Hello,

We build a 1:16 radio-controlled landing craft and need a winch servo to wind its bow ramp up and down. We expect to take 50,000 a year, including spares.

The ramp cord needs two to three turns of our 26 mm drum. Other owners will want more, so the shaft must turn without end in both directions. The stick sets direction and speed. With the stick centred and the power on, the servo must stop and hold the ramp. Receivers differ a little, so the owner must be able to adjust the stop point without opening the case.

At 6 V we need 0.5 N·m at stall, 0.16 N·m in normal running and about 320 degrees per second unloaded. It must also work from a 4.8 V pack. The receiver can supply 1 A. At stall the cord pulls sideways with 38 N, level with the end of the shaft. There are no end switches, so the ramp will sometimes be driven against its stop with the stick held over.

It drops into our standard plate: a cut-out of 42 x 21.5 mm and four 4.4 mm holes on 50.3 x 10 mm. The shaft stands on the long centreline, 10.1 mm from the middle of the hole pattern. Please stay within 18 mm above the plate, 32 mm below it, 65 mm over the ends and 50 g with the lead.

The drum has the usual 25-tooth spline, 5.9 mm across, and a 2.6 mm tapping screw. The receiver is 200 mm away and has three 0.64 mm square pins at 2.54 mm: ground, supply, signal. The signal is a pulse of 1 to 2 ms every 20 ms.

The hull is closed but damp, from 0 to 40 °C. If a gear strips, the owner should be able to change it with a small screwdriver.

Regards,
Model boats, purchasing

# The design

Heights are from the base of the servo. Lengths along the case are from its middle, positive toward the motor.

**1. What the ramp asks of the shaft**

- Stall: 0.5 N·m, which on a 13 mm drum radius is the 38 N cord pull.
- Running: 0.16 N·m. Unloaded speed: 320°/s, or 53 rpm.
- The ramp hits its stop with full power on, so stall is a regular load case for every tooth.
- The cut-out leaves a body of 41 x 20.6 mm, with about 0.5 mm clear all round.

**2. Endless turning, with a trimmer that stays still**

A position servo reads its shaft with a potentiometer, which ends within one turn. Here pulse width sets speed and direction instead. The potentiometer only sets the rest point and doesn't follow the shaft. It stands under the output gear, and its 3 mm shaft ends in a round room of 3.8 mm. A small screwdriver reaches its slot through the drum's screw hole, which is 2.0 mm at its narrowest.

**3. Motor and ratio**

A brushed 6 V motor, 17 mm across and 18 mm long, is nearly the largest that stands upright in this width. It gives 11,600 rpm and 3.6 mN·m at stall, and draws 0.9 A.

- 11,600 / 53.3 gives a ratio of about 218.
- At 90% a stage, four stages give 0.0036 x 218 x 0.9⁴ = 0.51 N·m.

A self-locking worm would hold the ramp without power. But such a worm is under 50% efficient, and 0.0036 x 218 x 0.5 is only 0.39 N·m.

Three spur stages would need about 6:1 each. With a 10-tooth pinion, the last wheel then has 60 teeth within 17 mm, at module 0.28. Its root stress would rise from an estimated 43 MPa to about 43 x 0.6 / 0.28 = 92 MPa. Acetal yields at 70, so there are four stages:

| Stage | Teeth | Module | Centres | Face |
|---|---|---|---|---|
| 1 | 10:50 | 0.3 | 9.0 mm | 1.2 mm |
| 2 | 10:44 | 0.35 | 9.45 mm | 1.7 mm |
| 3 | 9:33 | 0.45 | 9.45 mm | 3.1 mm |
| 4 | 10:27 | 0.6 | 11.1 mm | 5.0 mm |

The last mesh carries 0.5 / 0.0081 = 62 N, so teeth grow coarser and wider toward the output.

**4. Folding the train over the motor**

The gear room is about 17.7 mm wide and the wheels are 15.5 to 17.2 mm across. They can't sit side by side, so every axis lies on the centreline. The first and third gears share one pin. The second gear's axis falls 0.45 mm from the motor's, where a pin would hit the motor shaft. A hood on the deck therefore covers the motor pinion and carries that pin on its roof. The second gear is a bell that turns over the hood. One side of the hood is open, so the first gear drops straight into mesh.

**5. Pins and output bearings**

The middle pin spans 11.7 mm between deck and cover. At stall the last mesh presses on it with 62 / cos 25° = 68 N. That alone bends it with about 68 x 11.7 / 4 = 199 N·mm, or 600 MPa in a 1.5 mm pin. Mild steel would bend, so both pins are hardened needle rollers.

The output runs in two ball bearings with centres 11.45 mm apart. If cord pull and tooth force line up, the upper one carries 57 + 21 = 78 N. A plain bearing at a friction of 0.2 would lose 0.2 x 78 x 3 = 47 N·mm there, nearly a tenth of the stall torque.

The lower bearing sits on a hollow boss of the deck, through which the trimmer's shaft passes. The upper one is pressed into the cover. A curved wall stands 0.2 mm over the output wheel's rim and takes an outward pull on the shaft.

**6. A case in three layers**

A case split lengthwise would cut every bearing and pin seat in two. Instead a middle case carries a deck. Motor and board go in from below, gears from above. Four 2 x 32 mm screws pass through the bottom cover and the middle case and form their threads in the top cover. The upper seam has a lip with 0.04 mm of play, which sets the cover's seats over those of the deck.

The mounting flanges belong to the top cover. A crosswise cord pull gives 38 x 16.2 = 616 N·mm, or 308 on each flange. That is 3 x 308 / (20.2 x 2.7²) = 6 MPa, against about 20 for ABS in shear, so they need no gussets.

**7. Board and lead**

One board lies under the motor, whose tabs are soldered straight into it. It drives the motor both ways, shorts it at rest and before each reversal, drives it against any creep, and ends a stall after half a second. The three-core lead leaves through a soft sleeve squeezed in the lower seam. No wire crosses a moving joint.

**Making, at 50,000 a year**

- Three case parts: injection-moulded ABS, walls mostly about 1.3 mm, 0.5° draft on the tall walls.
- Four gears: injection-moulded acetal, which hardly swells in damp air as nylon would. Gates on the three compound gears sit in 0.3 mm pockets, because neighbours pass close by.
- Motor pinion: turned and hobbed brass. Only 0.43 mm remains between bore and tooth root, too little for a lasting press fit in plastic.
- Cable sleeve: moulded TPE.
- Board: FR4, surface parts on the underside only.
- Bought: motor, potentiometer, MR85 and MR106 bearings, pins, screws, lead, plug and contacts, twist tie.

**Assembly**

1. Press the pinion on the motor shaft.
2. Thread the sleeve on the lead and crimp the plug. Solder motor, potentiometer and lead to the board.
3. Press each bearing in by its outer ring: the lower into the output gear, the upper into the top cover.
4. Press both pins into the middle case.
5. Push the board unit in from below, with glue on the motor can. Add sleeve and bottom cover.
6. Drop in the first, second, output and third gears, and grease them.
7. Fit the top cover and drive the screws from below.

For service, take off the drum; four screws then free the top cover and the gears lift off. The bottom cover is then loose too and must be held.

**Check against the brief**

- Stall 0.5 N·m: to be tested. The sum gives 0.51, but at 89% a stage it falls to 0.49, and the motor must then give more torque per ampere.
- Running 0.16 N·m: to be tested for heating; it is about a third of stall.
- Speed: 11,600 / 217.8 = 53 rpm, 320°/s before gear drag; to be tested.
- 4.8 V: stall falls to about 0.41 N·m, still above running load; to be tested.
- Supply: not yet met at 0 °C. The stalled motor draws 0.9 A, but at 0 °C copper resists 8% less, which with the board's 0.01 makes 0.99 of the 1 A. A sudden reversal from full speed would draw nearly 2 x 0.9 = 1.8 A for a moment, which is too much. The board's program therefore shorts the motor until it turns at under 8% of full speed and only then reverses it. That draws 0.9 x 1.08 = 0.97 A, at the cost of a slight delay, but about 1.06 A at 0 °C. The board needs a current limit, which it doesn't have yet; to be tested. It doesn't wait for a standstill, because a heavy ramp keeps even a shorted motor creeping: the running load, which takes an estimated 0.05 A to hold, turns it at 0.05 / 0.9 = 6% of full speed. If a heavier load keeps it above 8% for 0.2 s, the board reverses it at half power until it stops. Even 0.5 N·m on the shaft pushes the motor back with only 0.5 x 0.9⁴ / 218 = 1.5 mN·m, 42% of its stall torque, so half power stops it and draws at most 0.9 x (0.5 + 0.42) = 0.83 A; to be tested too.
- Endless turning: met; the train has no stop, and the trimmer stands free of it.
- Stick control by pulses of 1 to 2 ms: to be tested, as it rests on the board's circuit and program.
- Stop-point adjustment: to be tested, as it too rests on the board's program. The trimmer is reached with the drum screw out.
- Holding with power on: shorted alone, the motor lets the running load creep at about 18°/s, so the board drives against it. What creep remains is to be tested. Without power, friction holds only an estimated 0.1 N·m, so a heavy ramp can creep down.
- Driven against the stop: to be tested. The 43 MPa of a steady stall is under yield, but the running rotor's blow and fatigue are still to be worked out.
- Side pull of 38 N: to be tested, with the bearing ratings to be confirmed.
- Plate, shaft position, spline and plug: met, with a 41 x 20.6 mm body, 4.4 mm holes on 50.3 x 10, the shaft 10.1 off their middle, 25 teeth on 5.9 and sockets at 2.54. The sleeve stands out 4.5 mm, so the servo goes into the cut-out tilted, lead end first.
- Size: 16.2 mm above the plate (of 18), 27.7 mm below (of 32), 59 mm over the ends (of 65); met.
- Mass: 41 g estimated; to be weighed.
- Lead: about 250 mm outside the case, for a receiver 200 away; met.
- Damp air, 0 to 40 °C: to be tested. The gears hardly swell, but nothing seals the steel bearings and pins or the board. The seams keep out dust, not water, so it won't survive flooding. The board needs lacquer, and the bearings and pins hardened stainless steel; neither is specified yet.
- Gear change: met for the first, second and third gears. A spare output gear must come with its lower bearing pressed in. The brass pinion stays on the motor, but it won't strip. At stall it carries 0.0036 / 0.0015 = 2.4 N; even at the tip of one tooth, 0.68 mm high and 0.52 mm thick at its root, that gives 6 x 2.4 x 0.68 / (1.2 x 0.52²) = 30 MPa, and brass yields above 120.

Weak spots:

- The upper bearing hangs by its press fit alone. Its loosest seat is 9.97 mm for a 10 mm ring, and warmth to 40 °C takes about half of that grip. Creep of the ABS takes more, so the ring needs glue or a staked rim, not in the model yet.
- With all seats at their limits, the third mesh has an estimated contact ratio of only 1.0, so the first mouldings must be measured.
- Four posts round the shaft rise 1.2 mm above the drum's shoulder. The drum's hub must stay under 13 mm across at that height, which is to be checked on the 26 mm drum; if it doesn't, the posts must be lowered.

design.py (build123d, millimetres) builds the pieces and their assembly, and ends with product, the parts list, where each made piece names the folder of its shop programs. Its other words: bodies: what moves as one, the first standing still; joins: how the copies of a body hold; joints: a tree, each at 0 in the pose drawn; couples: gears, screws, belts and cables; cables: drawn only; order: each copy with the way it comes from, and how far; show: about six seconds of the product at work; part_of: the larger machine; in_place: wound, tied or threaded where it sits; yearly: how many are made in a year; spec: the ratings, loads, sizes and flows of such a product; drives: what moves each axis; tolerances: datums, sizes and fits that matter, by piece. Part 1 of 2:

FILE: design.py
"""Standard-size winch servo for the bow ramp of a model landing craft: 6 V, 218 to 1, turns on and on.

The servo's own frame: X along the case (the lead leaves at -X), Y across it, Z up the output shaft from the base.
"""
from math import acos, cos, degrees, pi, radians, sin, tan

from build123d import *


# Case
LENGTH = 41
WIDTH = 20.6
CORNER_R = 1.5
WALL = 1.3
DRAFT = 0.5
BEVEL_H, BEVEL_IN = 3.5, 1.3
LOW_SEAM, TOP_SEAM = 6, 27.7
SEAM_GAP = 0.1  # the lips bear, the outer lands stand clear; the seams keep grease in and dust out, not water
LIP_H, LIP_IN, LIP_PLAY = 0.5, 0.7, 0.05
PILOT_H, PILOT_PLAY = 0.7, 0.04  # the upper lip is the pilot that sets the top cover's seats over those of the deck
INSIDE_R, ROOT_R, LEAD_IN = 0.5, 0.3, 0.3  # corners of rooms, roots of walls and bosses, mouths of seats

# Case screws
SCREW_X = 17.8
SCREW_Y = 7.6
SCREW_D, SCREW_L, SCREW_PITCH = 2, 32, 0.6
HEAD_D, HEAD_H, HEAD_R = 3.6, 1.1, 0.7
CROSS_D, CROSS_W, CROSS_DEPTH = 2, 0.45, 1
RECESS_R, RECESS_H = 2.5, 1.7
SCREW_HOLE_D, PILOT_D = 2.2, 1.6
SCREW_WAIST = 17  # height at which the two core pins of a screw hole meet
SCREW_BOSS_R, LEDGE_R = 2, 3.5

# Top cover
SHOULDER, SHOULDER_R = 36.8, 0.4
CROWN, CROWN_R, CROWN_EDGE_R = 38.9, 9.9, 0.3
SLOPE_FOOT_X, SLOPE_TOP_X = 16.5, 14.6
CROWN_W, CROWN_ROOM_W, CROWN_ROOM_X, GEAR_ROOM_WALL = 18, 16.2, 14.2, 1.2
BOSS_D, BOSS_RIM, BOSS_FLAT_D, BOSS_TOP = 13.6, 40, 10.6, 40.3
POSTS, POST_CIRCLE_R, POST_D, POST_TOP = 4, 8.3, 3.5, 42
POST_HOLE_D, POST_HOLE_DEPTH = 1.6, 3.4
FLANGE_SPAN, FLANGE_T, FLANGE_TIP_T, FLANGE_R, FLANGE_BLEND_R = 59, 2.7, 2.5, 2, 0.4
MOUNT_X, MOUNT_Y, MOUNT_D, MOUNT_SLOT = 50.3, 10, 4.4, 2.6  # four-hole mounting pattern of standard-size servos
RIB_T = 0.9

# Deck of the middle case
DECK, PAD_H, DECK_RIB_H = 23.4, 0.6, 1.8
HOOD_D, HOOD_CEILING, HOOD_ROOF, HOOD_BOSS_D, HOOD_TOP = 6.6, 26.1, 1.1, 4.2, 30.2
MOTOR_SEAT_D = 4.47  # a push fit on the motor's boss, which leaves the first mesh no play here
WHEEL_ROOM_R = 8  # the first gear drops straight past the open side of the hood
TRIM_HOLE_D, TRIM_FUNNEL = 3.2, 0.8
POCKET_PLAY, POCKET_WALL, PARTITION_X = 0.05, 1, 4.2
NEST_L, NEST_H, NEST_PLAY = 6, 2, 0.2
GUIDE_T, GUIDE_FOOT, GUIDE_KNEE = 1.1, 8, 12.5  # two ribs lead the potentiometer in before its shaft reaches the deck

# Four spur stages from the motor on: (pinion teeth, wheel teeth, module, profile shift, addenda of pinion and wheel in modules, face)
# At the stall of 0.5 N m their teeth carry 2.4, 9.3, 28 and 62 N. One tooth alone then bears 13, 30, 42 and 43 MPa at its root
# (under 65 even if loaded at its very tip), against the 70 at which acetal yields; the board ends a stall after half a second.
# Contact ratios are 1.40, 1.42, 1.37 and 1.31, and fall no lower than 1.0 with every bore and seat at its limit.
STAGES = [(10, 50, 0.3, 0.2, 1.2, 0.85, 1.2), (10, 44, 0.35, 0.25, 1.25, 0.85, 1.7), (9, 33, 0.45, 0.25, 1.2, 0.85, 3.1), (10, 27, 0.6, 0.2, 1.15, 0.8, 5)]
PRESSURE_ANGLE, BACKLASH = 25, 0.07  # the backlash comes off the wheels
TIP_CLEARANCE, ROOT_ROUND = 0.2, 0.3  # in modules
FACES = [face for *_, face in STAGES]
CENTRES = [module * (pinion + wheel) / 2 for pinion, wheel, module, *_ in STAGES]
RATIOS = [wheel / pinion for pinion, wheel, *_ in STAGES]
OUTPUT_X = -10.1
MIDDLE_X = OUTPUT_X + CENTRES[3]
MOTOR_X = MIDDLE_X + CENTRES[0]
SECOND_X = MIDDLE_X + CENTRES[1]

# Compound gears and their pins; a dish is (inner diameter, outer diameter, depth) of a wheel's cored face
PIN_D, MIDDLE_PIN_L, SECOND_PIN_L, PIN_TOP, PIN_CHAMFER = 1.5, 15.8, 10.8, 38, 0.1  # needle rollers, never over length
PIN_SEAT_D, PIN_SEAT_LEAD_IN = 1.48, 0.2  # each pin is pressed to the floor of its seat in the middle case
PIN_SOCKET_D, PIN_END_PLAY, GEAR_BORE_D = 1.54, 0.2, 1.55  # the top cover and the gears slip over the pins
PIN_BOSS_D, THRUST_D, END_PLAY = 4, 3, 0.1
WHEEL_GAP, OUTPUT_GAP = 0.5, 0.7  # between wheels that pass over each other; 0.2 and 0.3 are left when all end play is used
PINION_Z, PINION_L, PINION_BORE_D, PINION_CHAMFER = 23.6, 2, 1.5, 0.15
FIRST_DISH, FIRST_RECESS = (6.4, 12, 0.3), (3.8, 0.3)  # the recess, (diameter, depth), takes the pad of the deck
BELL_D, BELL_WALL, SECOND_HUB_H = 9.2, 1, 0.2
THIRD_DISH, THIRD_HUB_SINK = (3.8, 10.8, 1.5), 0.9  # the cover's boss reaches down into the dish
GATE_POCKET_D, GATE_POCKET_H = 1.8, 0.3  # sinks each gear's gate, which passes close by the deck, the first wheel or the cover
FIRST_GATE_X, SECOND_GATE_X, THIRD_GATE_X = 2.3, 5.2, -5.8
FIRST_Z = DECK + PAD_H + END_PLAY - FIRST_RECESS[1]
SECOND_Z = FIRST_Z + FACES[0] + WHEEL_GAP
THIRD_Z = SECOND_Z + FACES[1] + WHEEL_GAP
THIRD_WHEEL_Z = THIRD_Z + FACES[3] + OUTPUT_GAP
FIRST_H = THIRD_Z - END_PLAY - FIRST_Z
THIRD_H = THIRD_WHEEL_Z + FACES[2] - THIRD_Z
SECOND_H = THIRD_WHEEL_Z + FACES[2] + SECOND_HUB_H - SECOND_Z
SECOND_HUB_Z = HOOD_TOP + END_PLAY - SECOND_Z
BELL_H = THIRD_WHEEL_Z - WHEEL_GAP - SECOND_Z

# Output gear and its ball bearings: (bore, outside, width)
OUTPUT_Z, SHAFT_TIP = 25.8, 43.9
SPLINE_TEETH, SPLINE_D, SPLINE_ROOT_D, SPLINE_R = 25, 5.9, 5.4, 0.12
SPLINE_Z = BOSS_TOP + 0.5  # a drum that is screwed down stops on this shoulder, clear of the cover
HORN_HOLE_D = 2.1  # for a 2.6 tapping screw; a screwdriver reaches the trimmer through it
UPPER_BEARING, UPPER_BEARING_Z = (6, 10, 2.5), 36.8  # MR106
LOWER_BEARING, LOWER_BEARING_Z = (5, 8, 2), 25.6  # MR85
RING_GRIP, RING_SLIP = 0.06, 0.04  # each outer ring is pressed into its seat, each inner ring slips on
UPPER_RING_GRIP = 0.09  # the upper bearing has no shoulder under it, and hangs in the cover by this grip alone
RING_T, RING_CHAMFER, RING_RELIEF, OUTPUT_PLAY = 0.55, 0.1, 0.2, 0.2
HUB_D, HUB_H, DECK_BOSS_D, OUTPUT_DISH = 10.8, 1.8, 5.9, (7, 11.2, 3)
KEEPER_D, KEEPER_BORE_D = 13.4, 11.4  # a curved wall of the cover stands over the wheel's rim, and takes a pull on the shaft
OUTPUT_WHEEL_TOP = THIRD_Z + FACES[3]
TRIM_ROOM_D, TRIM_ROOM_H = 3.8, 6  # round, so that the gear turns free of the trimmer
SHAFT_HOLE_D, SEAT_RELIEF = 6.8, 0.1

# Motor, size 020
MOTOR_D, MOTOR_L, MOTOR_CAP_L, MOTOR_EDGE_R, MOTOR_SHAFT_D = 17, 18, 1.5, 0.8, 1.5
MOTOR_BOSS_D, MOTOR_BOSS_H, VENT_D, VENT_CIRCLE_R = 4.5, 1.4, 1.6, 5
MAGNET_BORE_D, ARMATURE_D, ARMATURE_L, ARMATURE_SLOT, COMMUTATOR_D = 12, 11.4, 9, 1.4, 3
TAB_Y, CAN_TAB, TAB_W, TAB_T, LEG_L = 6.3, (7, 3.2), 1, 0.3, 1.6  # two brush tabs, and one that grounds the can
KNURL_D = 1.56  # over the crests of the shaft's knurl, which bite into the pinion
RUNNING_PLAY = 0.04  # inside the bought units

# Potentiometer on its stand
POT_W, POT_H, POT_TOP, POT_SHAFT_D, POT_SHAFT_TOP = 10, 4.5, 21.8, 3, 30.3
POT_PIN_X, POT_PIN_PITCH, POT_PIN_D = 4.3, 2.5, 0.7
STAND_W, STAND_T, POT_FLOOR, POT_CORNER_R = 6, 1.2, 1, 0.8
POT_SLOT, POT_FLAT = (0.5, 0.8), (0.5, 2.4)  # (across, along the shaft)

# Control board
BOARD_L, BOARD_W, BOARD_T, BOARD_X, BOARD_Z = 37, 17.2, 0.8, 0.3, 3.1
BOARD_NOTCH_R, LEDGE_GAP = 2.4, 0.3
MOTOR_HOLE_D, TAB_HOLE_D, POT_HOLE_D, WIRE_HOLE_D = 5, 1.3, 1, 0.8
BOARD_TOP = BOARD_Z + BOARD_T
MOTOR_FACE = BOARD_TOP + MOTOR_L

# Lead and sleeve; sections are (across, thick)
WIRE_D, LEAD_Z = 1.3, 5.2
WIRE_PADS = {"white": (-14.8, -WIRE_D), "red": (-13.2, 0), "black": (-14.8, WIRE_D)}
NOSE_ROOT, NOSE_TIP, NOSE_L, NOSE_R = (6.4, 3.6), (5.5, 2.9), 4.5, 1.2
NECK, NECK_PLAY, NOTCH_DRAFT = (5.6, 3), 0.05, 3
NECK_SQUEEZE = 0.3  # the case closes on the neck, and so clamps the lead
NOTCH_LOW, NOTCH_TOP = (LEAD_Z + side * (NECK[1] - NECK_SQUEEZE) / 2 for side in (-1, 1))
COLLAR, COLLAR_T = (7.4, 3.6), 0.8
SLEEVE_GRIP, RIBBON_WEB = 0.15, 0.6  # the passage is smaller than the cores, and holds them

# Plug: three sockets at 2.54 for 0.64 square pins
PLUG_L, PLUG_W, PLUG_T, PLUG_PITCH = 14.2, 7.7, 2.6, 2.54
GRIP_L, GRIP_W = 5.8, 8.1
WINDOW_X, WINDOW_L, LANCE_SLIT = -4.3, 2.3, 0.25
CAVITY_W, PLUG_FRONT_T, ENTRY_W, PLUG_KEY = 1.8, 0.8, 0.9, 0.5
CONTACT_W, CONTACT_T, SOCKET_L, CONTACT_L = 1.7, 0.2, 4.8, 12.4
BARREL_L, BARREL_GAP, STRANDS_D, BARB_L, BARB_H = 2, 0.6, 0.5, 1, 0.4

# Twist tie: its turn round the hank as (across, up), its twist, and its tails as (heading, roll, length)
TIE_W, TIE_T, TIE_CORE_D, TIE_BEND_R = 3.2, 0.2, 0.6, 1.5
TIE_TURN = [(-4.6, 7), (1.2, 7), (4.4, 3.6), (4.4, 0), (-1.5, 0), (-4.6, 4)]
TWIST_START, TWIST_HEADING, TWIST_L, TWIST_SECTION = (-3.8, 1.6, 7.6), 22, 5.4, (2.4, 1.6)
TIE_TAILS = [(120, 45, 10.5), (107, 10, 13)]

# The folded lead: (x, y, z) of the red core, and the roll that lifts the white core from its left
HANK = [(LEAD_Z, -25.2, 10.3, -90), (3.6, -28.4, 10.1, -80), (0, -29.3, 9.7, -50), (-4.7, -27.9, 9, -20), (-13.5, -24, 7.6, 0), (-21, -15.5, 6.6, 0),
        (-25, -2.8, 6, 0), (-28.4, 6, 5.6, 0), (-32.2, 14, 4.9, 15), (-35.4, 19.8, 3.6, 60), (-37.1, 26.5, 2.3, 85), (-35.6, 31.6, 2, 95),
        (-31.6, 33.4, 2, 100), (-26.9, 31, 2, 90), (-23.9, 24.2, 2, 90), (-22.8, 15.5, 2, 90), (-23.3, 7.2, 1.8, 45), (-24.9, 1, 0.9, 0),
        (-27.1, -5, 0.7, 0), (-28.9, -13.4, 1.1, 5), (-27.7, -18.9, 0.7, 0), (-24, -20.9, 1.2, 20), (-20.4, -18, 2.4, 85), (-20.8, -12.7, 1.3, 150),
        (-23, -3.9, 1.8, 180), (-24.8, 4.5, 2.9, 170), (-25.7, 12, 2.4, 150), (-26.5, 22, 2, 125), (-28.2, 29.5, 2, 95), (-31.5, 31.8, 2, 90),
        (-34.6, 30, 2.1, 90), (-34.8, 24, 2.1, 75), (-32, 17.4, 2.7, 40), (-28.3, 10.4, 4, 5), (-25.4, 4, 4.3, 0), (-22.4, -1, 4.6, 0)]

POCKET_R = MOTOR_D / 2 + POCKET_PLAY + (DECK - WALL - LOW_SEAM) * tan(radians(DRAFT))  # at its mouth
SCREWS = [(sx * SCREW_X, sy * SCREW_Y) for sx in (-1, 1) for sy in (-1, 1)]
TABS = [(MOTOR_X, -TAB_Y), (MOTOR_X, TAB_Y), (MOTOR_X + CAN_TAB[0], CAN_TAB[1])]
POT_PINS = [(OUTPUT_X + POT_PIN_X, k * POT_PIN_PITCH) for k in (-1, 0, 1)]
UP = (Align.CENTER, Align.CENTER, Align.MIN)
DOWN = (Align.CENTER, Align.CENTER, Align.MAX)


def level(z):
    return Plane.XY.offset(z)


def lean(height, angle=DRAFT):
    """How far a drafted wall moves in over this height."""
    return height * tan(radians(angle))


def outline(z, inset=0):
    """The plan of the case, drawn in from its size at the lower seam."""
    with BuildSketch(level(z)) as plan:
        RectangleRounded(LENGTH - 2 * inset, WIDTH - 2 * inset, CORNER_R - inset)
    return plan.sketch


def corners(z, radius):
    """Four corner blocks, each rounded about its screw."""
    side = 12
    reach = side / 2 - radius
    with BuildSketch(level(z)) as plan:
        with GridLocations(2 * (SCREW_X + reach), 2 * (SCREW_Y + reach), 2, 2):
            RectangleRounded(side, side, radius)
    return plan.sketch


def room(z, inset, boss_r=SCREW_BOSS_R):
    """The plan of the inside, between the walls and the screw bosses."""
    with BuildSketch(level(z)) as plan:
        Rectangle(LENGTH - 2 * inset, WIDTH - 2 * inset)
        add(corners(0, boss_r), mode=Mode.SUBTRACT)
        fillet([v for v in plan.vertices() if abs(v.X) > SCREW_X + 0.01 or abs(v.Y) > SCREW_Y + 0.01], INSIDE_R)
    return plan.sketch


def keyhole(z, radius, width, end_x):
    """The plan of the crown: round about the output shaft, straight toward the motor."""
    with BuildSketch(level(z)) as plan:
        with Locations((OUTPUT_X, 0)):
            Circle(radius)
            Rectangle(end_x - OUTPUT_X, width, align=(Align.MIN, Align.CENTER))
    return plan.sketch


def discs(z, diameter, places=((0, 0),), bore=0):
    with BuildSketch(level(z)) as plan:
        with Locations(*places):
            Circle(diameter / 2)
            if bore:
                Circle(bore / 2, mode=Mode.SUBTRACT)
    return plan.sketch


def notch(z_closed, z_open):
    """The opening for the sleeve's neck in the end wall, widening toward its open side."""
    half = NECK[0] / 2
    wide = half + lean(abs(z_open - z_closed), NOTCH_DRAFT)
    points = [(-half, z_closed), (half, z_closed), (wide, z_open), (-wide, z_open)]
    with BuildSketch(Plane.YZ.offset(-LENGTH / 2 + WALL + LEAD_IN)) as section:
        Polygon(*(points if z_open > z_closed else points[::-1]), align=None)
    return section.sketch


def polar(radius, angle):
    return radius * cos(angle), radius * sin(angle)


def tip_diameter(count, module, addendum):
    return module * (count + 2 * addendum)


def teeth(z, count, module, shift, addendum, mate_addendum, thinning, first_gap):
    """An involute spur gear with round roots, the middle of one tooth gap at first_gap degrees."""
    pressure = radians(PRESSURE_ANGLE)
    base_r = module * count / 2 * cos(pressure)
    tip_r = tip_diameter(count, module, addendum) / 2
    root_r = module * (count / 2 - mate_addendum - TIP_CLEARANCE)

    def half_gap(radius):
        roll = acos(min(1, base_r / radius))
        return (pi / 2 - 2 * shift * tan(pressure) + thinning / module) / count + tan(roll) - roll - tan(pressure) + pressure

    start, end = root_r + ROOT_ROUND * module, tip_r + 0.05 * module
    radii = [start + (end - start) * k / 6 for k in range(7)]
    with BuildSketch() as gap:
        with BuildLine():
            left, right = (Spline(*[polar(r, side * half_gap(r)) for r in radii]) for side in (1, -1))
            ThreePointArc(left @ 0, (root_r, 0), right @ 0)
            ThreePointArc(left @ 1, (end, 0), right @ 1)
        make_face()
    with BuildSketch(level(z)) as gear:
        Circle(tip_r)
        with PolarLocations(0, count, start_angle=first_gap):
            add(gap.sketch, mode=Mode.SUBTRACT)
    return gear.sketch


def pinion_teeth(stage, z, toward=180):
    """A tooth points at the wheel, which lies toward this angle."""
    count, _, module, shift, addendum, mate_addendum, _ = STAGES[stage]
    return teeth(z, count, module, shift, addendum, mate_addendum, 0, toward + 180 / count)


def wheel_teeth(stage, z, toward=0):
    """A gap faces the pinion, which lies toward this angle."""
    _, count, module, shift, mate_addendum, addendum, _ = STAGES[stage]
    return teeth(z, count, module, -shift, addendum, mate_addendum, BACKLASH, toward)


def dish(top, inner_d, outer_d, depth):
    """The section of the ring that is cored out of a wheel's upper face."""
    slant = lean(depth, 5)
    with BuildSketch(Plane.XZ) as section:
        Polygon((inner_d / 2, top), (inner_d / 2 + slant, top - depth), (outer_d / 2 - slant, top - depth), (outer_d / 2, top), align=None)
        fillet(section.vertices().group_by(Axis.Y)[0], min(INSIDE_R, 0.8 * depth))
    return section.sketch


def gear_bore(bottom, top):
    """The section of a gear's bore, with a lead-in for the pin at its lower end."""
    radius = GEAR_BORE_D / 2
    mouth = radius + lean(LEAD_IN, 30)
    with BuildSketch(Plane.XZ) as section:
        Polygon((0, bottom), (mouth, bottom), (radius, bottom + LEAD_IN), (radius, top), (0, top), align=None)
    return section.sketch


def passage(z):
    """The three joined holes that the ribbon runs through."""
    with BuildSketch(level(z)) as section:
        with GridLocations(WIRE_D, 0, 3, 1):
            Circle((WIRE_D - SLEEVE_GRIP) / 2)
        Rectangle(2 * WIRE_D, RIBBON_WEB)
    return section.sketch


def edges_at(builder, z):
    """The edges that the last feature left at this height."""
    return builder.edges(Select.LAST).filter_by(lambda edge: all(abs((edge @ t).Z - z) < 1e-4 for t in (0, 0.3, 1)))


def pocket(plan, bottom, top):
    """What a core takes out from below: a plan with drafted sides and a rounded end."""
    with BuildPart() as core:
        extrude(plan, amount=top - bottom)
        draft(core.faces().sort_by(Axis.Z)[1:-1], level(bottom), DRAFT)
        fillet(core.edges().group_by(Axis.Z)[-1], ROOT_R)
    return core.part


def front_room(z):
    """The plan of the room at the cable end, up to the wall of the motor pocket."""
    with BuildSketch(level(z)) as plan:
        add(room(0, WALL))
        with Locations((PARTITION_X, 0)):
            Rectangle(LENGTH, WIDTH, align=(Align.MIN, Align.CENTER), mode=Mode.SUBTRACT)
        with Locations((MOTOR_X, 0)):
            Circle(POCKET_R + POCKET_WALL, mode=Mode.SUBTRACT)
        fillet(plan.vertices().group_by(Axis.X)[-1], INSIDE_R)
    return plan.sketch


def guide_rib(side):
    """A rib on a side wall, drafted toward its sloping foot, that leads the potentiometer to its place under the deck."""
    top, wall = DECK - WALL, WIDTH / 2 - WALL + ROOT_R
    edge = POT_W / 2 + NEST_PLAY
    with BuildPart() as rib:
        for z, inner in ((GUIDE_FOOT, wall - ROOT_R / 2), (GUIDE_KNEE, edge + lean(top - GUIDE_KNEE)), (top, edge)):
            with BuildSketch(level(z)):
                with Locations((OUTPUT_X, side * (inner + wall) / 2)):
                    Rectangle(GUIDE_T - 2 * lean(top - z), wall - inner)
        loft(ruled=True)
    return rib.part


def make_bottom_cover():
    land, lip_top = LOW_SEAM - SEAM_GAP, LOW_SEAM + LIP_H
    with BuildPart() as cover:
        extrude(outline(0), amount=land)
        chamfer(cover.edges().group_by(Axis.Z)[0], BEVEL_IN, BEVEL_H, reference=cover.faces().sort_by(Axis.Z)[0])
        extrude(outline(land, LIP_IN), amount=lip_top - land, taper=DRAFT)
        # The room; its corner ledges stand just clear of the board, and catch it in a knock
        ledge = BOARD_Z - LEDGE_GAP
        floor_inset = WALL + BEVEL_IN * (1 - WALL / BEVEL_H)
        loft([room(WALL, floor_inset, LEDGE_R + lean(ledge - WALL, 2)), room(ledge, WALL, LEDGE_R)], ruled=True, mode=Mode.SUBTRACT)
        fillet(edges_at(cover, WALL), ROOT_R)
        extrude(room(ledge, WALL), amount=lip_top - ledge, taper=-DRAFT, mode=Mode.SUBTRACT)
        # Screw recesses and holes, notch for the sleeve
        extrude(corners(0, RECESS_R), amount=RECESS_H, taper=1, mode=Mode.SUBTRACT)
        extrude(discs(RECESS_H, SCREW_HOLE_D, SCREWS), amount=lip_top - RECESS_H, taper=-DRAFT, mode=Mode.SUBTRACT)
        extrude(notch(NOTCH_LOW, lip_top), amount=2 * WALL, dir=(-1, 0, 0), mode=Mode.SUBTRACT)
    return cover.part


def make_middle_case():
    land, lip_top, underside = TOP_SEAM - SEAM_GAP, TOP_SEAM + PILOT_H, DECK - WALL
    inset = lean(TOP_SEAM - LOW_SEAM)
    bore, _, width = LOWER_BEARING
    output, middle, motor, second = ([(x, 0)] for x in (OUTPUT_X, MIDDLE_X, MOTOR_X, SECOND_X))
    nest = POT_W / 2 + NEST_PLAY
    with BuildPart() as case:
        extrude(outline(LOW_SEAM), amount=land - LOW_SEAM, taper=DRAFT)
        extrude(outline(land, inset + LIP_IN), amount=lip_top - land, taper=DRAFT)
        chamfer(case.edges().group_by(Axis.Z)[-1], lean(LEAD_IN, 30), LEAD_IN, reference=case.faces().sort_by(Axis.Z)[-1])
        extrude(room(DECK, inset + WALL), amount=lip_top - DECK, taper=-DRAFT, mode=Mode.SUBTRACT)
        fillet(edges_at(case, DECK), ROOT_R)

        # From below: the room of the potentiometer, the motor pocket, the rebate and the notch for the sleeve
        add(pocket(front_room(LOW_SEAM), LOW_SEAM, underside), mode=Mode.SUBTRACT)
        extrude(outline(LOW_SEAM, LIP_IN - LIP_PLAY), amount=LIP_H, taper=DRAFT, mode=Mode.SUBTRACT)
        add(pocket(discs(LOW_SEAM, 2 * POCKET_R, motor), LOW_SEAM, underside), mode=Mode.SUBTRACT)
        extrude(discs(LOW_SEAM + LIP_H, 2 * (POCKET_R + lean(LEAD_IN, 30)), motor), amount=2 * LEAD_IN, taper=30, mode=Mode.SUBTRACT)
        extrude(notch(NOTCH_TOP, LOW_SEAM), amount=2 * WALL, dir=(-1, 0, 0), mode=Mode.SUBTRACT)

        # Under the deck: the motor's collar, the foot of the middle pin, and the nest and guides of the potentiometer
        extrude(discs(MOTOR_FACE, HOOD_D, motor), amount=underside - MOTOR_FACE)
        extrude(discs(MOTOR_FACE, PIN_BOSS_D, middle), amount=underside - MOTOR_FACE)
        with BuildSketch(level(underside - NEST_H)):
            with Locations(*output):
                with PolarLocations(nest + RIB_T / 2, 2):
                    Rectangle(RIB_T, NEST_L)
        extrude(amount=NEST_H, taper=-DRAFT)
        fillet(edges_at(case, underside), ROOT_R)
        for side in (-1, 1):
            add(guide_rib(side))

        # The hood over the motor pinion carries the second pin
        extrude(discs(DECK, HOOD_D, second), amount=HOOD_CEILING + HOOD_ROOF - DECK, taper=1)
        fillet(edges_at(case, DECK), ROOT_R)
        extrude(discs(HOOD_CEILING + HOOD_ROOF, HOOD_BOSS_D, second), amount=HOOD_TOP - HOOD_CEILING - HOOD_ROOF, taper=1)
        fillet(edges_at(case, HOOD_CEILING + HOOD_ROOF), INSIDE_R)
        extrude(discs(DECK, 2 * WHEEL_ROOM_R, middle), amount=HOOD_TOP - DECK, taper=-DRAFT, mode=Mode.SUBTRACT)
        extrude(discs(MOTOR_FACE, MOTOR_SEAT_D, motor), amount=DECK - MOTOR_FACE, mode=Mode.SUBTRACT)
        chamfer(edges_at(case, MOTOR_FACE), LEAD_IN)
        extrude(discs(DECK, MOTOR_SEAT_D, motor), amount=HOOD_CEILING - DECK, taper=3, mode=Mode.SUBTRACT)
        extrude(discs(DECK, THRUST_D, middle), amount=PAD_H)

        # The hollow boss of the lower bearing, its rib, and the funnel for the trimmer's shaft
        with BuildSketch(level(DECK)):
            with Locations(*output):
                Rectangle(RIB_T, WIDTH - 2 * WALL)
        extrude(amount=DECK_RIB_H, taper=1)
        extrude(discs(DECK, DECK_BOSS_D, output), amount=LOWER_BEARING_Z - DECK, taper=1)
        extrude(discs(LOWER_BEARING_Z, bore - RING_SLIP, output), amount=width)
        chamfer(case.edges(Select.LAST).group_by(Axis.Z)[-1], LEAD_IN)
        extrude(discs(underside, TRIM_HOLE_D + 2 * lean(LOWER_BEARING_Z + width - underside), output),
                amount=LOWER_BEARING_Z + width - underside, taper=DRAFT, mode=Mode.SUBTRACT)
        extrude(discs(underside, TRIM_HOLE_D + 2 * TRIM_FUNNEL, output), amount=TRIM_FUNNEL, taper=45, mode=Mode.SUBTRACT)

        # Pin seats with their lead-ins, and screw holes that narrow to a waist
        for x, length, mouth in ((MIDDLE_X, MIDDLE_PIN_L, DECK + PAD_H), (SECOND_X, SECOND_PIN_L, HOOD_TOP)):
            with Locations((x, 0, mouth)):
                CounterSinkHole(PIN_SEAT_D / 2, PIN_SEAT_D / 2 + lean(PIN_SEAT_LEAD_IN, 30), mouth - PIN_TOP + length, 60)
        waist_r = SCREW_HOLE_D / 2
        with Locations(*[(x, y, SCREW_WAIST) for x, y in SCREWS]):
            Cone(waist_r, waist_r + lean(lip_top - SCREW_WAIST), lip_top - SCREW_WAIST, align=UP, mode=Mode.SUBTRACT)
            Cone(waist_r + lean(SCREW_WAIST - LOW_SEAM), waist_r, SCREW_WAIST - LOW_SEAM, align=DOWN, mode=Mode.SUBTRACT)
    return case.part


def make_top_cover():
    inset = lean(TOP_SEAM - LOW_SEAM)
    ceiling, crown_ceiling = SHOULDER - WALL, CROWN - WALL
    _, outside, width = UPPER_BEARING
    seat_mouth, seat_floor = UPPER_BEARING_Z, UPPER_BEARING_Z + width
    output = [(OUTPUT_X, 0)]
    boss_faces = [(MIDDLE_X, THIRD_Z + THIRD_H - THIRD_HUB_SINK + END_PLAY), (SECOND_X, SECOND_Z + SECOND_H + END_PLAY)]
    with BuildPart() as cover:
        # Flanges, thinning toward their tips, with four slotted holes
        with BuildSketch(level(TOP_SEAM)):
            RectangleRounded(FLANGE_SPAN, WIDTH - 2 * inset, FLANGE_R)
        extrude(amount=FLANGE_T, taper=DRAFT)
        with BuildSketch(Plane.XZ):
            top = TOP_SEAM + FLANGE_T
            Polygon((LENGTH / 2, top), (FLANGE_SPAN / 2, TOP_SEAM + FLANGE_TIP_T), (FLANGE_SPAN / 2, top), align=None)
            mirror(about=Plane.YZ)
        extrude(amount=WIDTH, both=True, mode=Mode.SUBTRACT)
        with BuildSketch(level(TOP_SEAM)):
            with GridLocations(MOUNT_X, MOUNT_Y, 2, 2):
                Circle(MOUNT_D / 2)
            with GridLocations(FLANGE_SPAN, MOUNT_Y, 2, 2):
                Rectangle(FLANGE_SPAN - MOUNT_X, MOUNT_SLOT)
        extrude(amount=FLANGE_T, taper=-1, mode=Mode.SUBTRACT)

        # Body and crown
        extrude(outline(TOP_SEAM, inset), amount=SHOULDER - TOP_SEAM, taper=DRAFT)
        fillet(cover.edges().group_by(Axis.Z)[-1], SHOULDER_R)
        with BuildSketch(Plane.XZ):
            root = LENGTH / 2 - lean(top - LOW_SEAM)
            with Locations((root - FLANGE_BLEND_R, top - FLANGE_BLEND_R)):
                Rectangle(2 * FLANGE_BLEND_R, 2 * FLANGE_BLEND_R, align=Align.MIN)
            with Locations((root + FLANGE_BLEND_R, top + FLANGE_BLEND_R)):
                Circle(FLANGE_BLEND_R + lean(FLANGE_BLEND_R, 3), mode=Mode.SUBTRACT)
            mirror(about=Plane.YZ)
        extrude(amount=WIDTH / 2 - CORNER_R, both=True)
        extrude(keyhole(SHOULDER - SHOULDER_R, CROWN_R, CROWN_W, SLOPE_FOOT_X), amount=CROWN - SHOULDER + SHOULDER_R, taper=1)
        with BuildSketch(Plane.XZ):
            Polygon((SLOPE_FOOT_X, SHOULDER), (SLOPE_FOOT_X, CROWN), (SLOPE_TOP_X, CROWN), align=None)
        extrude(amount=WIDTH, both=True, mode=Mode.SUBTRACT)
        fillet(cover.edges().group_by(Axis.Z)[-1].sort_by(Axis.X)[:-1], CROWN_EDGE_R)

        # Bearing boss and posts; the two at the sides run out into the drafted walls
        extrude(discs(CROWN, BOSS_D, output), amount=BOSS_RIM - CROWN, taper=1)
        with Locations((OUTPUT_X, 0, BOSS_RIM)):
            Cone(BOSS_D / 2 - lean(BOSS_RIM - CROWN, 1), BOSS_FLAT_D / 2, BOSS_TOP - BOSS_RIM, align=UP)
        with BuildSketch(level(SHOULDER)) as posts:
            with Locations(*output):
                with PolarLocations(POST_CIRCLE_R, POSTS):
                    Circle(POST_D / 2 + lean(CROWN - SHOULDER))
        extrude(posts.sketch, amount=top - SHOULDER)
        extrude(posts.sketch, amount=POST_TOP - SHOULDER, taper=DRAFT)
        fillet(cover.edges().group_by(Axis.Z)[-1], SHOULDER_R / 2)
        with Locations((OUTPUT_X, 0, POST_TOP)):
            with PolarLocations(POST_CIRCLE_R, POSTS):
                Cone(POST_HOLE_D / 2 - lean(POST_HOLE_DEPTH), POST_HOLE_D / 2, POST_HOLE_DEPTH, align=DOWN, mode=Mode.SUBTRACT)

        # The gear room and the rebate
        add(pocket(room(TOP_SEAM, inset + GEAR_ROOM_WALL), TOP_SEAM, ceiling), mode=Mode.SUBTRACT)
        extrude(keyhole(ceiling, CROWN_R - WALL, CROWN_ROOM_W, CROWN_ROOM_X), amount=crown_ceiling - ceiling, taper=1, mode=Mode.SUBTRACT)
        fillet(edges_at(cover, crown_ceiling), ROOT_R)
        extrude(outline(TOP_SEAM, inset + LIP_IN - PILOT_PLAY), amount=PILOT_H, taper=DRAFT, mode=Mode.SUBTRACT)

        # Keeper of the output wheel, open toward the third wheel; bearing seat and pin bosses, tied by a rib
        keeper_foot = OUTPUT_WHEEL_TOP + OUTPUT_PLAY
        extrude(discs(keeper_foot, KEEPER_D, output), amount=crown_ceiling - keeper_foot, taper=-DRAFT)
        fillet(edges_at(cover, crown_ceiling), ROOT_R)
        extrude(discs(keeper_foot, KEEPER_BORE_D, output), amount=seat_mouth - keeper_foot, taper=DRAFT, mode=Mode.SUBTRACT)
        extrude(discs(keeper_foot, CROWN_ROOM_W, [(MIDDLE_X, 0)]), amount=seat_mouth - keeper_foot, taper=DRAFT, mode=Mode.SUBTRACT)
        for x, face in boss_faces:
            extrude(discs(face, PIN_BOSS_D, [(x, 0)]), amount=crown_ceiling - face)
            fillet(edges_at(cover, crown_ceiling), ROOT_R)
        with BuildSketch(level(UPPER_BEARING_Z)):
            with Locations(*output):
                Rectangle(SECOND_X - OUTPUT_X, RIB_T, align=(Align.MIN, Align.CENTER))
        extrude(amount=crown_ceiling - UPPER_BEARING_Z)
        with Locations(Pos(OUTPUT_X, 0, seat_mouth) * Rot(180, 0, 0)):
            CounterSinkHole((outside - UPPER_RING_GRIP) / 2, outside / 2 + lean(LEAD_IN, 30), seat_floor - seat_mouth, 60)
        extrude(discs(seat_floor, outside - 2 * RING_T, output), amount=SEAT_RELIEF, mode=Mode.SUBTRACT)
        extrude(discs(seat_floor, SHAFT_HOLE_D, output), amount=BOSS_TOP - seat_floor, mode=Mode.SUBTRACT)
        for x, face in boss_faces:
            with Locations(Pos(x, 0, face) * Rot(180, 0, 0)):
                CounterSinkHole(PIN_SOCKET_D / 2, PIN_SOCKET_D / 2 + LEAD_IN, PIN_TOP + PIN_END_PLAY - face, 90)

        # Pilot holes of the case screws, cored down to the wall
        with Locations(*[(x, y, TOP_SEAM + PILOT_H) for x, y in SCREWS]):
            depth = ceiling - TOP_SEAM - PILOT_H
            Cone(PILOT_D / 2 + lean(depth) / 2, PILOT_D / 2 - lean(depth) / 2, depth, align=UP, mode=Mode.SUBTRACT)
            Cone(SCREW_HOLE_D / 2, PILOT_D / 2, SCREW_PITCH, align=UP, mode=Mode.SUBTRACT)
    return cover.part


def make_motor_pinion():
    count, _, module, _, addendum, *_ = STAGES[0]
    with BuildPart() as pinion:
        Cylinder(tip_diameter(count, module, addendum) / 2, PINION_L, align=UP)
        chamfer(pinion.edges().group_by(Axis.Z)[-1], PINION_CHAMFER)
        extrude(pinion_teeth(0, 0), amount=PINION_L, mode=Mode.INTERSECT)
        Hole(PINION_BORE_D / 2)
    return pinion.part


def make_first_gear():
    recess_d, recess_depth = FIRST_RECESS
    with BuildPart() as gear:
        extrude(wheel_teeth(0, 0), amount=FACES[0])
        revolve(dish(FACES[0], *FIRST_DISH), Axis.Z, mode=Mode.SUBTRACT)
        extrude(discs(0, recess_d), amount=recess_depth, taper=30, mode=Mode.SUBTRACT)
        extrude(discs(0, GATE_POCKET_D, [(FIRST_GATE_X, 0)]), amount=GATE_POCKET_H, taper=15, mode=Mode.SUBTRACT)
        extrude(pinion_teeth(1, FACES[0], toward=0), amount=FIRST_H - FACES[0])
        revolve(gear_bore(recess_depth, FIRST_H), Axis.Z, mode=Mode.SUBTRACT)
    return gear.part


def make_second_gear():
    ceiling = BELL_H - BELL_WALL
    with BuildPart() as gear:
        extrude(wheel_teeth(1, 0, toward=180), amount=FACES[1])
        extrude(discs(0, GATE_POCKET_D, [(SECOND_GATE_X, 0)]), amount=GATE_POCKET_H, taper=15, mode=Mode.SUBTRACT)
        # The bell covers the hood of the deck
        extrude(discs(FACES[1], BELL_D), amount=BELL_H - FACES[1], taper=1)
        root, rim = edges_at(gear, FACES[1]), edges_at(gear, BELL_H)
        fillet(root, ROOT_R)
        fillet(rim, BELL_WALL + ROOT_R)
        extrude(discs(0, BELL_D - 2 * BELL_WALL), amount=ceiling, taper=1, mode=Mode.SUBTRACT)
        fillet(edges_at(gear, ceiling), ROOT_R)
        extrude(discs(SECOND_HUB_Z, THRUST_D), amount=SECOND_H - SECOND_HUB_Z)
        fillet(edges_at(gear, ceiling), ROOT_R)
        extrude(pinion_teeth(2, BELL_H), amount=SECOND_H - SECOND_HUB_H - BELL_H)
        revolve(gear_bore(SECOND_HUB_Z, SECOND_H), Axis.Z, mode=Mode.SUBTRACT)
    return gear.part


def make_third_gear():
    wheel_z = THIRD_H - FACES[2]
    with BuildPart() as gear:
        extrude(wheel_teeth(2, wheel_z), amount=FACES[2])
        revolve(dish(THIRD_H, *THIRD_DISH), Axis.Z, mode=Mode.SUBTRACT)
        extrude(discs(THIRD_H, 2 * PIN_BOSS_D), amount=-THIRD_HUB_SINK, mode=Mode.SUBTRACT)
        extrude(discs(THIRD_H, GATE_POCKET_D, [(THIRD_GATE_X, 0)]), amount=-GATE_POCKET_H, taper=15, mode=Mode.SUBTRACT)
        extrude(pinion_teeth(3, 0), amount=wheel_z)
        revolve(gear_bore(0, THIRD_H), Axis.Z, mode=Mode.SUBTRACT)
    return gear.part


def make_output_gear():
    _, outside, width = LOWER_BEARING
    heights = (LOWER_BEARING_Z + width, OUTPUT_WHEEL_TOP, UPPER_BEARING_Z - OUTPUT_PLAY - LEAD_IN, SPLINE_Z, SHAFT_TIP)
    seat_floor, wheel_top, journal_z, spline_z, tip = (z - OUTPUT_Z for z in heights)
    journal_r = (UPPER_BEARING[0] - RING_SLIP) / 2
    point = SPLINE_R * (1 / sin(pi / 4) - 1)
    radii = (SPLINE_D / 2 + point, SPLINE_ROOT_D / 2 - point)
    with BuildPart() as gear:
        # Spline, its end rounded for the horn; it also leads the upper bearing onto the journal
        extrude(discs(spline_z, UPPER_BEARING[0]), amount=tip - spline_z)
        fillet(edges_at(gear, tip), 2 * LEAD_IN)
        with BuildSketch(level(spline_z)) as serration:
            Polygon(*[polar(radii[k % 2], k * pi / SPLINE_TEETH) for k in range(2 * SPLINE_TEETH)], align=None)
            fillet(serration.vertices(), SPLINE_R)
        extrude(amount=tip - spline_z, mode=Mode.INTERSECT)
        # Journal, column, wheel and hub
        extrude(discs(journal_z, 2 * journal_r), amount=spline_z - journal_z)
        with Locations((0, 0, journal_z)):
            Cone(journal_r + lean(journal_z - wheel_top), journal_r, journal_z - wheel_top, align=DOWN)
        extrude(wheel_teeth(3, HUB_H), amount=wheel_top - HUB_H)
        revolve(dish(wheel_top, *OUTPUT_DISH), Axis.Z, mode=Mode.SUBTRACT)
        extrude(discs(0, HUB_D), amount=HUB_H, taper=-1)
        fillet(edges_at(gear, HUB_H), ROOT_R)
        # Bearing seat, room for the trimmer's shaft, hole for the horn screw
        extrude(discs(0, outside - RING_GRIP), amount=seat_floor, mode=Mode.SUBTRACT)
        extrude(discs(0, outside + 2 * lean(LEAD_IN, 30)), amount=2 * LEAD_IN, taper=30, mode=Mode.SUBTRACT)
        extrude(discs(seat_floor, outside - 2 * RING_T), amount=RING_RELIEF, mode=Mode.SUBTRACT)
        extrude(discs(seat_floor, TRIM_ROOM_D), amount=TRIM_ROOM_H - seat_floor, taper=1, mode=Mode.SUBTRACT)
        fillet(edges_at(gear, TRIM_ROOM_H), ROOT_R)
        with Locations((0, 0, tip)):
            depth = tip - TRIM_ROOM_H
            Cone((HORN_HOLE_D - lean(depth)) / 2, (HORN_HOLE_D + lean(depth)) / 2, depth, align=DOWN, mode=Mode.SUBTRACT)
            Cone(HORN_HOLE_D / 2, HORN_HOLE_D / 2 + LEAD_IN, 2 * LEAD_IN, align=DOWN, mode=Mode.SUBTRACT)
    return gear.part


def make_cable_sleeve():
    """Along Z, from the outer face of the end wall; X is across the ribbon."""
    neck_l = WALL + 2 * NECK_PLAY
    with BuildPart() as sleeve:
        with BuildSketch(level(NECK_PLAY)):
            RectangleRounded(*NOSE_ROOT, NOSE_R)
        with BuildSketch(level(NOSE_L)):
            RectangleRounded(*NOSE_TIP, NOSE_R)
        loft()
        fillet(sleeve.edges().group_by(Axis.Z)[-1], LEAD_IN)
        with BuildSketch(level(NECK_PLAY)):
            RectangleRounded(*NECK, ROOT_R)
        extrude(amount=-neck_l)
        with BuildSketch(level(NECK_PLAY - neck_l)):
            RectangleRounded(*COLLAR, INSIDE_R)
        extrude(amount=-COLLAR_T)
        extrude(passage(0), amount=NOSE_L, both=True, mode=Mode.SUBTRACT)
    return sleeve.part


def make_control_board():
    with BuildPart() as board:
        with BuildSketch():
            with Locations((BOARD_X, 0)):
                Rectangle(BOARD_L, BOARD_W)
            add(corners(0, BOARD_NOTCH_R), mode=Mode.SUBTRACT)
            for diameter, places in ((MOTOR_HOLE_D, [(MOTOR_X, 0)]), (TAB_HOLE_D, TABS), (POT_HOLE_D, POT_PINS), (WIRE_HOLE_D, WIRE_PADS.values())):
                add(discs(0, diameter, places), mode=Mode.SUBTRACT)
        extrude(amount=BOARD_T)
    return board.part


def make_motor():
    """The rear face is at z = 0."""
    with BuildPart() as motor:
        Cylinder(MOTOR_D / 2, MOTOR_L, align=UP)
        fillet(edges_at(motor, MOTOR_L), MOTOR_EDGE_R)
        extrude(discs(-MOTOR_BOSS_H, MOTOR_BOSS_D), amount=MOTOR_L + 2 * MOTOR_BOSS_H)
        extrude(discs(MOTOR_CAP_L, MAGNET_BORE_D), amount=MOTOR_L - 2 * MOTOR_CAP_L, mode=Mode.SUBTRACT)
        extrude(discs(-MOTOR_BOSS_H / 2, MOTOR_SHAFT_D + RUNNING_PLAY), amount=MOTOR_L + 2 * MOTOR_BOSS_H, mode=Mode.SUBTRACT)
        with BuildSketch(level(MOTOR_L)):
            with PolarLocations(VENT_CIRCLE_R, 2, start_angle=90):
                Circle(VENT_D / 2)
        extrude(amount=-MOTOR_CAP_L, mode=Mode.SUBTRACT)
        with Locations(*[(x - MOTOR_X, y) for x, y in TABS]):
            Box(TAB_W, TAB_T, LEG_L, align=DOWN)
    return motor.part


def make_motor_rotor():
    """Shaft with its knurled end, commutator and three-pole armature, in the motor's frame."""
    armature_z = MOTOR_L - 2 * MOTOR_CAP_L - ARMATURE_L
    with BuildPart() as rotor:
        extrude(discs(-MOTOR_BOSS_H / 3, MOTOR_SHAFT_D), amount=PINION_Z + PINION_L - BOARD_TOP + MOTOR_BOSS_H / 3)
        extrude(discs(PINION_Z - BOARD_TOP, KNURL_D), amount=PINION_L)
        extrude(discs(MOTOR_CAP_L + END_PLAY, COMMUTATOR_D), amount=MOTOR_L - 2 * (MOTOR_CAP_L + END_PLAY))
        with BuildSketch(level(armature_z)):
            Circle(ARMATURE_D / 2)
            with PolarLocations(ARMATURE_D / 2, 3):
                SlotOverall(ARMATURE_D / 2, ARMATURE_SLOT, mode=Mode.SUBTRACT)
        extrude(amount=ARMATURE_L)
    return rotor.part


def make_potentiometer():
    """Body, stand and three pins; the board's face is at z = 0."""
    underside = POT_TOP - POT_H - BOARD_TOP
    with BuildPart() as body:
        with BuildSketch(level(underside)):
            RectangleRounded(POT_W, POT_W, POT_CORNER_R)
        extrude(amount=POT_H)
        chamfer(body.edges().group_by(Axis.Z)[-1], LEAD_IN)
        with Locations((0, 0, underside + POT_H)):
            Hole((POT_SHAFT_D + RUNNING_PLAY) / 2, POT_H - POT_FLOOR)
        with GridLocations(0, POT_W - STAND_T, 1, 2):
            Box(STAND_W, STAND_T, underside, align=UP)
        extrude(discs(-LEG_L, POT_PIN_D, [(x - OUTPUT_X, y) for x, y in POT_PINS]), amount=underside + LEG_L)
    return body.part


def make_potentiometer_shaft():
    """Flatted and slotted, in the potentiometer's frame."""
    bottom, top = POT_TOP - POT_H + POT_FLOOR - BOARD_TOP, POT_SHAFT_TOP - BOARD_TOP
    with BuildPart() as shaft:
        extrude(discs(bottom, POT_SHAFT_D), amount=top - bottom)
        chamfer(edges_at(shaft, top), LEAD_IN)
        with Locations((0, 0, top)):
            Box(POT_SLOT[0], POT_SHAFT_D, POT_SLOT[1], align=DOWN, mode=Mode.SUBTRACT)
            with GridLocations(0, POT_SHAFT_D, 1, 2):
                Box(POT_SHAFT_D, 2 * POT_FLAT[0], POT_FLAT[1], align=DOWN, mode=Mode.SUBTRACT)
    return shaft.part


def make_inner_ring(bore, outside, width):
    with BuildPart() as ring:
        extrude(discs(0, bore + 2 * RING_T, bore=bore), amount=width)
        chamfer(ring.edges().filter_by(GeomType.CIRCLE).group_by(SortBy.RADIUS)[0], RING_CHAMFER)
    return ring.part


def make_outer_ring(bore, outside, width):
    with BuildPart() as ring:
        extrude(discs(0, outside, bore=outside - 2 * RING_T), amount=width)
        chamfer(ring.edges().filter_by(GeomType.CIRCLE).group_by(SortBy.RADIUS)[-1], RING_CHAMFER)
        extrude(discs(RING_RELIEF, outside - RING_T, bore=bore + 2 * RING_T + RUNNING_PLAY), amount=width - 2 * RING_RELIEF)
    return ring.part


def make_pin(length):
    with BuildPart() as pin:
        Cylinder(PIN_D / 2, length, align=DOWN)
        chamfer(pin.edges().filter_by(GeomType.CIRCLE), PIN_CHAMFER)
    return pin.part


def make_case_screw():
    with BuildPart() as screw:
        Cylinder(HEAD_D / 2, HEAD_H, align=UP)
        fillet(edges_at(screw, HEAD_H), HEAD_R)
        Cylinder(SCREW_D / 2, SCREW_L, align=DOWN)
        chamfer(edges_at(screw, -SCREW_L), SCREW_D - PILOT_D)
        floor = HEAD_H - CROSS_DEPTH
        for plane in (Plane.XZ, Plane.YZ):
            with BuildSketch(plane):
                Polygon((-CROSS_D / 2, HEAD_H), (-CROSS_W / 2, floor), (CROSS_W / 2, floor), (CROSS_D / 2, HEAD_H), align=None)
            extrude(amount=CROSS_W / 2, both=True, mode=Mode.SUBTRACT)
    return screw.part


def make_plug_housing():
    """The mouth is at x = 0, the lead enters at -X, the windows face +Z."""
    rear = (Align.MIN, Align.CENTER, Align.MIN)
    front = (Align.MAX, Align.CENTER, Align.CENTER)
    with BuildPart() as housing:
        with Locations((-PLUG_L, 0, 0)):
            Box(PLUG_L, PLUG_W, PLUG_T, align=rear)
            chamfer(housing.edges().filter_by(Axis.X).group_by(Axis.Z)[0], PLUG_KEY)
            Box(GRIP_L, GRIP_W, PLUG_T, align=rear)
        with GridLocations(0, PLUG_PITCH, 1, 3):
            with Locations((-PLUG_FRONT_T, 0, PLUG_T / 2)):
                Box(PLUG_L, CAVITY_W, CAVITY_W, align=front, mode=Mode.SUBTRACT)
            with Locations((0, 0, PLUG_T / 2)):
                Box(PLUG_FRONT_T, ENTRY_W, ENTRY_W, align=front, mode=Mode.SUBTRACT)
            with Locations((WINDOW_X, 0, PLUG_T)):
                Box(WINDOW_L, CAVITY_W, PLUG_T / 2, mode=Mode.SUBTRACT)
            # A lance behind each window latches its contact
            lance_l = PLUG_L - GRIP_L + WINDOW_X
            with Locations(*[(WINDOW_X, side * (CAVITY_W - LANCE_SLIT) / 2, PLUG_T) for side in (-1, 1)]):
                Box(lance_l, LANCE_SLIT, PLUG_T / 2, align=front, mode=Mode.SUBTRACT)
            with Locations((-PLUG_FRONT_T - SOCKET_L, 0, (PLUG_T + CAVITY_W) / 2)):
                Box(BARB_L, CAVITY_W - 2 * LANCE_SLIT, BARB_H, align=(Align.MAX, Align.CENTER, Align.MAX))
    return housing.part


def make_plug_contact():
    """A box socket at x = 0 and two crimp barrels behind it."""
    with BuildPart() as contact:
        with BuildSketch(Plane.YZ):
            RectangleRounded(CONTACT_W, CONTACT_W, CONTACT_T)
            Rectangle(CONTACT_W - 2 * CONTACT_T, CONTACT_W - 2 * CONTACT_T, mode=Mode.SUBTRACT)
        extrude(amount=-SOCKET_L)
        with Locations((0, 0, -CONTACT_W / 2)):
            Box(CONTACT_L, ENTRY_W, CONTACT_T, align=(Align.MAX, Align.CENTER, Align.MIN))
        for start, bore in ((0, WIRE_D), (BARREL_L + BARREL_GAP, STRANDS_D)):
            with BuildSketch(Plane.YZ.offset(start - CONTACT_L)):
                Circle((CONTACT_W - RUNNING_PLAY) / 2)
                Circle(bore / 2, mode=Mode.SUBTRACT)
            extrude(amount=BARREL_L)
    return contact.part


def make_twist_tie():
    """Foil on a wire, once round the hank and twisted shut; Y runs along the hank."""
    way = Vector(*polar(1, radians(TWIST_HEADING)))
    start = Plane(TWIST_START, x_dir=(0, 0, 1), z_dir=way)
    with BuildPart() as tie:
        with BuildSketch(Plane.XZ) as turn:
            Polygon(*TIE_TURN[::-1], align=None)
            fillet(turn.vertices(), TIE_BEND_R)
            offset(amount=-TIE_T, mode=Mode.SUBTRACT)
        extrude(amount=TIE_W / 2, both=True)
        for k in range(13):
            with BuildSketch(start.offset(TWIST_L * k / 12)):
                Ellipse(TWIST_SECTION[0] / 2, TWIST_SECTION[1] / 2, rotation=45 * k)
        loft()
        for along, (heading, roll, length) in zip((TIE_CORE_D, TWIST_L - TIE_CORE_D), TIE_TAILS):
            root = Plane(start.offset(along).origin, x_dir=(0, 0, 1), z_dir=polar(1, radians(heading)))
            with BuildSketch(root):
                Rectangle(TIE_T, TIE_W, rotation=roll)
                Circle(TIE_CORE_D / 2)
            extrude(amount=length)
    return tie.part


SERVO = Location(Plane((0, 0, WIDTH / 2), x_dir=(0, 1, 0), z_dir=(1, 0, 0)))
SLEEVE = SERVO * Location(Plane((-LENGTH / 2, 0, LEAD_Z), x_dir=(0, 1, 0), z_dir=(-1, 0, 0)))
PLUG = Pos(-9.9, -15.7, 0) * Rot(0, 0, -49) * Rot(0, 13, 0)
TIE = Pos(-25.3, 4.2, 0) * Rot(0, 0, 17)

def at(x, z, y=0):
    return SERVO * Pos(x, y, z)


def spot(x, z, y=0):
    return list(at(x, z, y).position)


def core(colour, side):
    """One core of the ribbon, from its pad on the board through the sleeve and the hank to its contact."""
    pad_x, pad_y = WIRE_PADS[colour]
    middle = [Vector(station[:3]) for station in HANK]
    plug_way = (PLUG * Pos(1, 0, 0)).position - PLUG.position
    entry, barrel = ((PLUG * Pos(x, side * PLUG_PITCH, PLUG_T / 2)).position for x in (-PLUG_L, BARREL_L - PLUG_FRONT_T - CONTACT_L))
    ends = [*middle, (PLUG * Pos(-PLUG_L, 0, PLUG_T / 2)).position]
    points = [Vector(spot(-LENGTH / 2 - NOSE_L, LEAD_Z, pad_y))]
    for before, here, after, station in zip(ends, ends[1:], ends[2:], HANK[1:]):
        ahead = (here - before).normalized() + (after - here).normalized()
        left = Vector(-ahead.Y, ahead.X, 0).normalized()
        points.append(here + (left * cos(radians(station[3])) + Vector(0, 0, sin(radians(station[3])))) * side * WIRE_D)
    points.append(entry)
    ways = [(b - a).normalized() * (c - b).length + (c - b).normalized() * (b - a).length for a, b, c in zip(points, points[1:], points[2:])]
    out = Vector(0, -1, 0)
    pad, collar = spot(pad_x, BOARD_TOP + 2 * WIRE_D / 3, pad_y), spot(-LENGTH / 2 + WALL + COLLAR_T, LEAD_Z, pad_y)
    stations = zip([pad, collar, *points, barrel], [out, out, out, *ways, plug_way, plug_way])
    return {"d": WIRE_D, "finish": f"{colour} plastic", "through": [["case", list(point), list(way.normalized())] for point, way in stations]}


if __name__ == "__main__":
    screw, contact = make_case_screw(), make_plug_contact()
    assembly = Compound(children=[
        SERVO * make_middle_case(),  # Middle case-1
        SERVO * make_top_cover(),  # Top cover-1
        SERVO * make_bottom_cover(),  # Bottom cover-1
        *[at(x, RECESS_H, y) * Rot(180, 0, 0) * screw for x, y in SCREWS],  # Case screw
        at(0, BOARD_Z) * make_control_board(),  # Control board-1
        at(MOTOR_X, BOARD_TOP) * make_motor(),  # Motor-1
        at(MOTOR_X, BOARD_TOP) * make_motor_rotor(),  # Motor rotor-1
        at(MOTOR_X, PINION_Z) * make_motor_pinion(),  # Motor pinion-1
        at(OUTPUT_X, BOARD_TOP) * make_potentiometer(),  # Potentiometer-1
        at(OUTPUT_X, BOARD_TOP) * make_potentiometer_shaft(),  # Potentiometer shaft-1
        at(MIDDLE_X, PIN_TOP) * make_pin(MIDDLE_PIN_L),  # Middle pin-1
        at(SECOND_X, PIN_TOP) * make_pin(SECOND_PIN_L),  # Second pin-1
        at(MIDDLE_X, FIRST_Z) * make_first_gear(),  # First gear-1
        at(SECOND_X, SECOND_Z) * make_second_gear(),  # Second gear-1
        at(MIDDLE_X, THIRD_Z) * make_third_gear(),  # Third gear-1
        at(OUTPUT_X, OUTPUT_Z) * make_output_gear(),  # Output gear-1
        at(OUTPUT_X, LOWER_BEARING_Z) * make_inner_ring(*LOWER_BEARING),  # Lower bearing inner ring-1
        at(OUTPUT_X, LOWER_BEARING_Z) * make_outer_ring(*LOWER_BEARING),  # Lower bearing outer ring-1
        at(OUTPUT_X, UPPER_BEARING_Z) * make_inner_ring(*UPPER_BEARING),  # Upper bearing inner ring-1
        at(OUTPUT_X, UPPER_BEARING_Z) * make_outer_ring(*UPPER_BEARING),  # Upper bearing outer ring-1
        SLEEVE * make_cable_sleeve(),  # Cable sleeve-1
        PLUG * make_plug_housing(),  # Plug housing-1
        *[PLUG * Pos(-PLUG_FRONT_T, k * PLUG_PITCH, PLUG_T / 2) * contact for k in (-1, 0, 1)],  # Plug contact
        TIE * make_twist_tie(),  # Twist tie-1
    ])

SHAFT_WAY = [1, 0, 0]
MOTOR = "brushed DC motor 020, 17 x 18, 6 V 0.9 A, 11600 rpm, stall 0.0036 N m, knurled shaft"
POTENTIOMETER = "servo potentiometer 10 mm, 5k linear, on a stand"
SERVO_PLUG = "servo plug, 3 ways at 2.54, 3 A, with crimp contacts"


def hinge(name, body, x, **more):
    return {"name": name, "type": "hinge", "on": "case", "moves": body, "at": spot(x, DECK), "axis": SHAFT_WAY, **more}


def from_above(*copies):
    return {"put": list(copies), "from": SHAFT_WAY, "travel": 25}


def from_below(*copies):
    return {"put": list(copies), "from": [-way for way in SHAFT_WAY], "travel": 35}


def fit(x, z, band, position=0.115, y=0):
    """A round seat that lies within a band about its size as drawn, and within a zone about its place."""
    return {"at": [x, y, z], "size": [-band / 2, band / 2], **({"position": position} if position else {})}


product = {
    "name": "Winch servo",
    "yearly": 50000,
    "pieces": {
        "Middle case": {"folder": "middle_case", "material": "ABS", "finish": "black plastic"},
        "Top cover": {"folder": "top_cover", "material": "ABS", "finish": "black plastic"},
        "Bottom cover": {"folder": "bottom_cover", "material": "ABS", "finish": "black plastic"},
        "Motor pinion": {"folder": "motor_pinion", "material": "brass C360", "finish": "brass"},
        "First gear": {"folder": "first_gear", "material": "acetal (POM)", "finish": "white plastic"},
        "Second gear": {"folder": "second_gear", "material": "acetal (POM)", "finish": "white plastic"},
        "Third gear": {"folder": "third_gear", "material": "acetal (POM)", "finish": "white plastic"},
        "Output gear": {"folder": "output_gear", "material": "acetal (POM)", "finish": "white plastic"},
        "Cable sleeve": {"folder": "cable_sleeve", "material": "TPE", "finish": "black rubber"},
        "Control board": {"folder": "control_board", "material": "FR4", "finish": "green"},
        "Case screw": {"bought": "pan head tapping screw 2 x 32, cross recess", "material": "steel", "finish": "blackened steel", "grams": 0.8,
                       "threads": [{"male": True, "d": SCREW_D, "pitch": -SCREW_PITCH, "from": [0, 0, 0], "to": [0, 0, -SCREW_L]}]},
        "Motor": {"bought": MOTOR, "material": "steel", "finish": "zinc steel", "grams": 11},
        "Motor rotor": {"bought": MOTOR, "material": "steel", "finish": "copper", "grams": 4.5},
        "Potentiometer": {"bought": POTENTIOMETER, "material": "PA6", "finish": "dark grey plastic", "grams": 1.3},
        "Potentiometer shaft": {"bought": POTENTIOMETER, "material": "brass", "finish": "brass", "grams": 0.6},
        "Middle pin": {"bought": "needle roller 1.5 x 15.8, hardened and ground steel, grade G2", "material": "steel", "finish": "steel", "grams": 0.22},
        "Second pin": {"bought": "needle roller 1.5 x 10.8, hardened and ground steel, grade G2", "material": "steel", "finish": "steel", "grams": 0.15},
        "Lower bearing inner ring": {"bought": "ball bearing MR85, 5 x 8 x 2", "material": "steel", "finish": "steel", "grams": 0.12},
        "Lower bearing outer ring": {"bought": "ball bearing MR85, 5 x 8 x 2", "material": "steel", "finish": "steel", "grams": 0.2},
        "Upper bearing inner ring": {"bought": "ball bearing MR106, 6 x 10 x 2.5", "material": "steel", "finish": "steel", "grams": 0.2},
        "Upper bearing outer ring": {"bought": "ball bearing MR106, 6 x 10 x 2.5", "material": "steel", "finish": "steel", "grams": 0.4},
        "Plug housing": {"bought": SERVO_PLUG, "material": "PA6", "finish": "black plastic", "grams": 0.2},
        "Plug contact": {"bought": SERVO_PLUG, "material": "phosphor bronze", "finish": "gold", "grams": 0.08},
        "Twist tie": {"bought": "twist tie 3 x 60, gold foil on wire", "material": "PET", "finish": "gold", "grams": 0.1},
    },
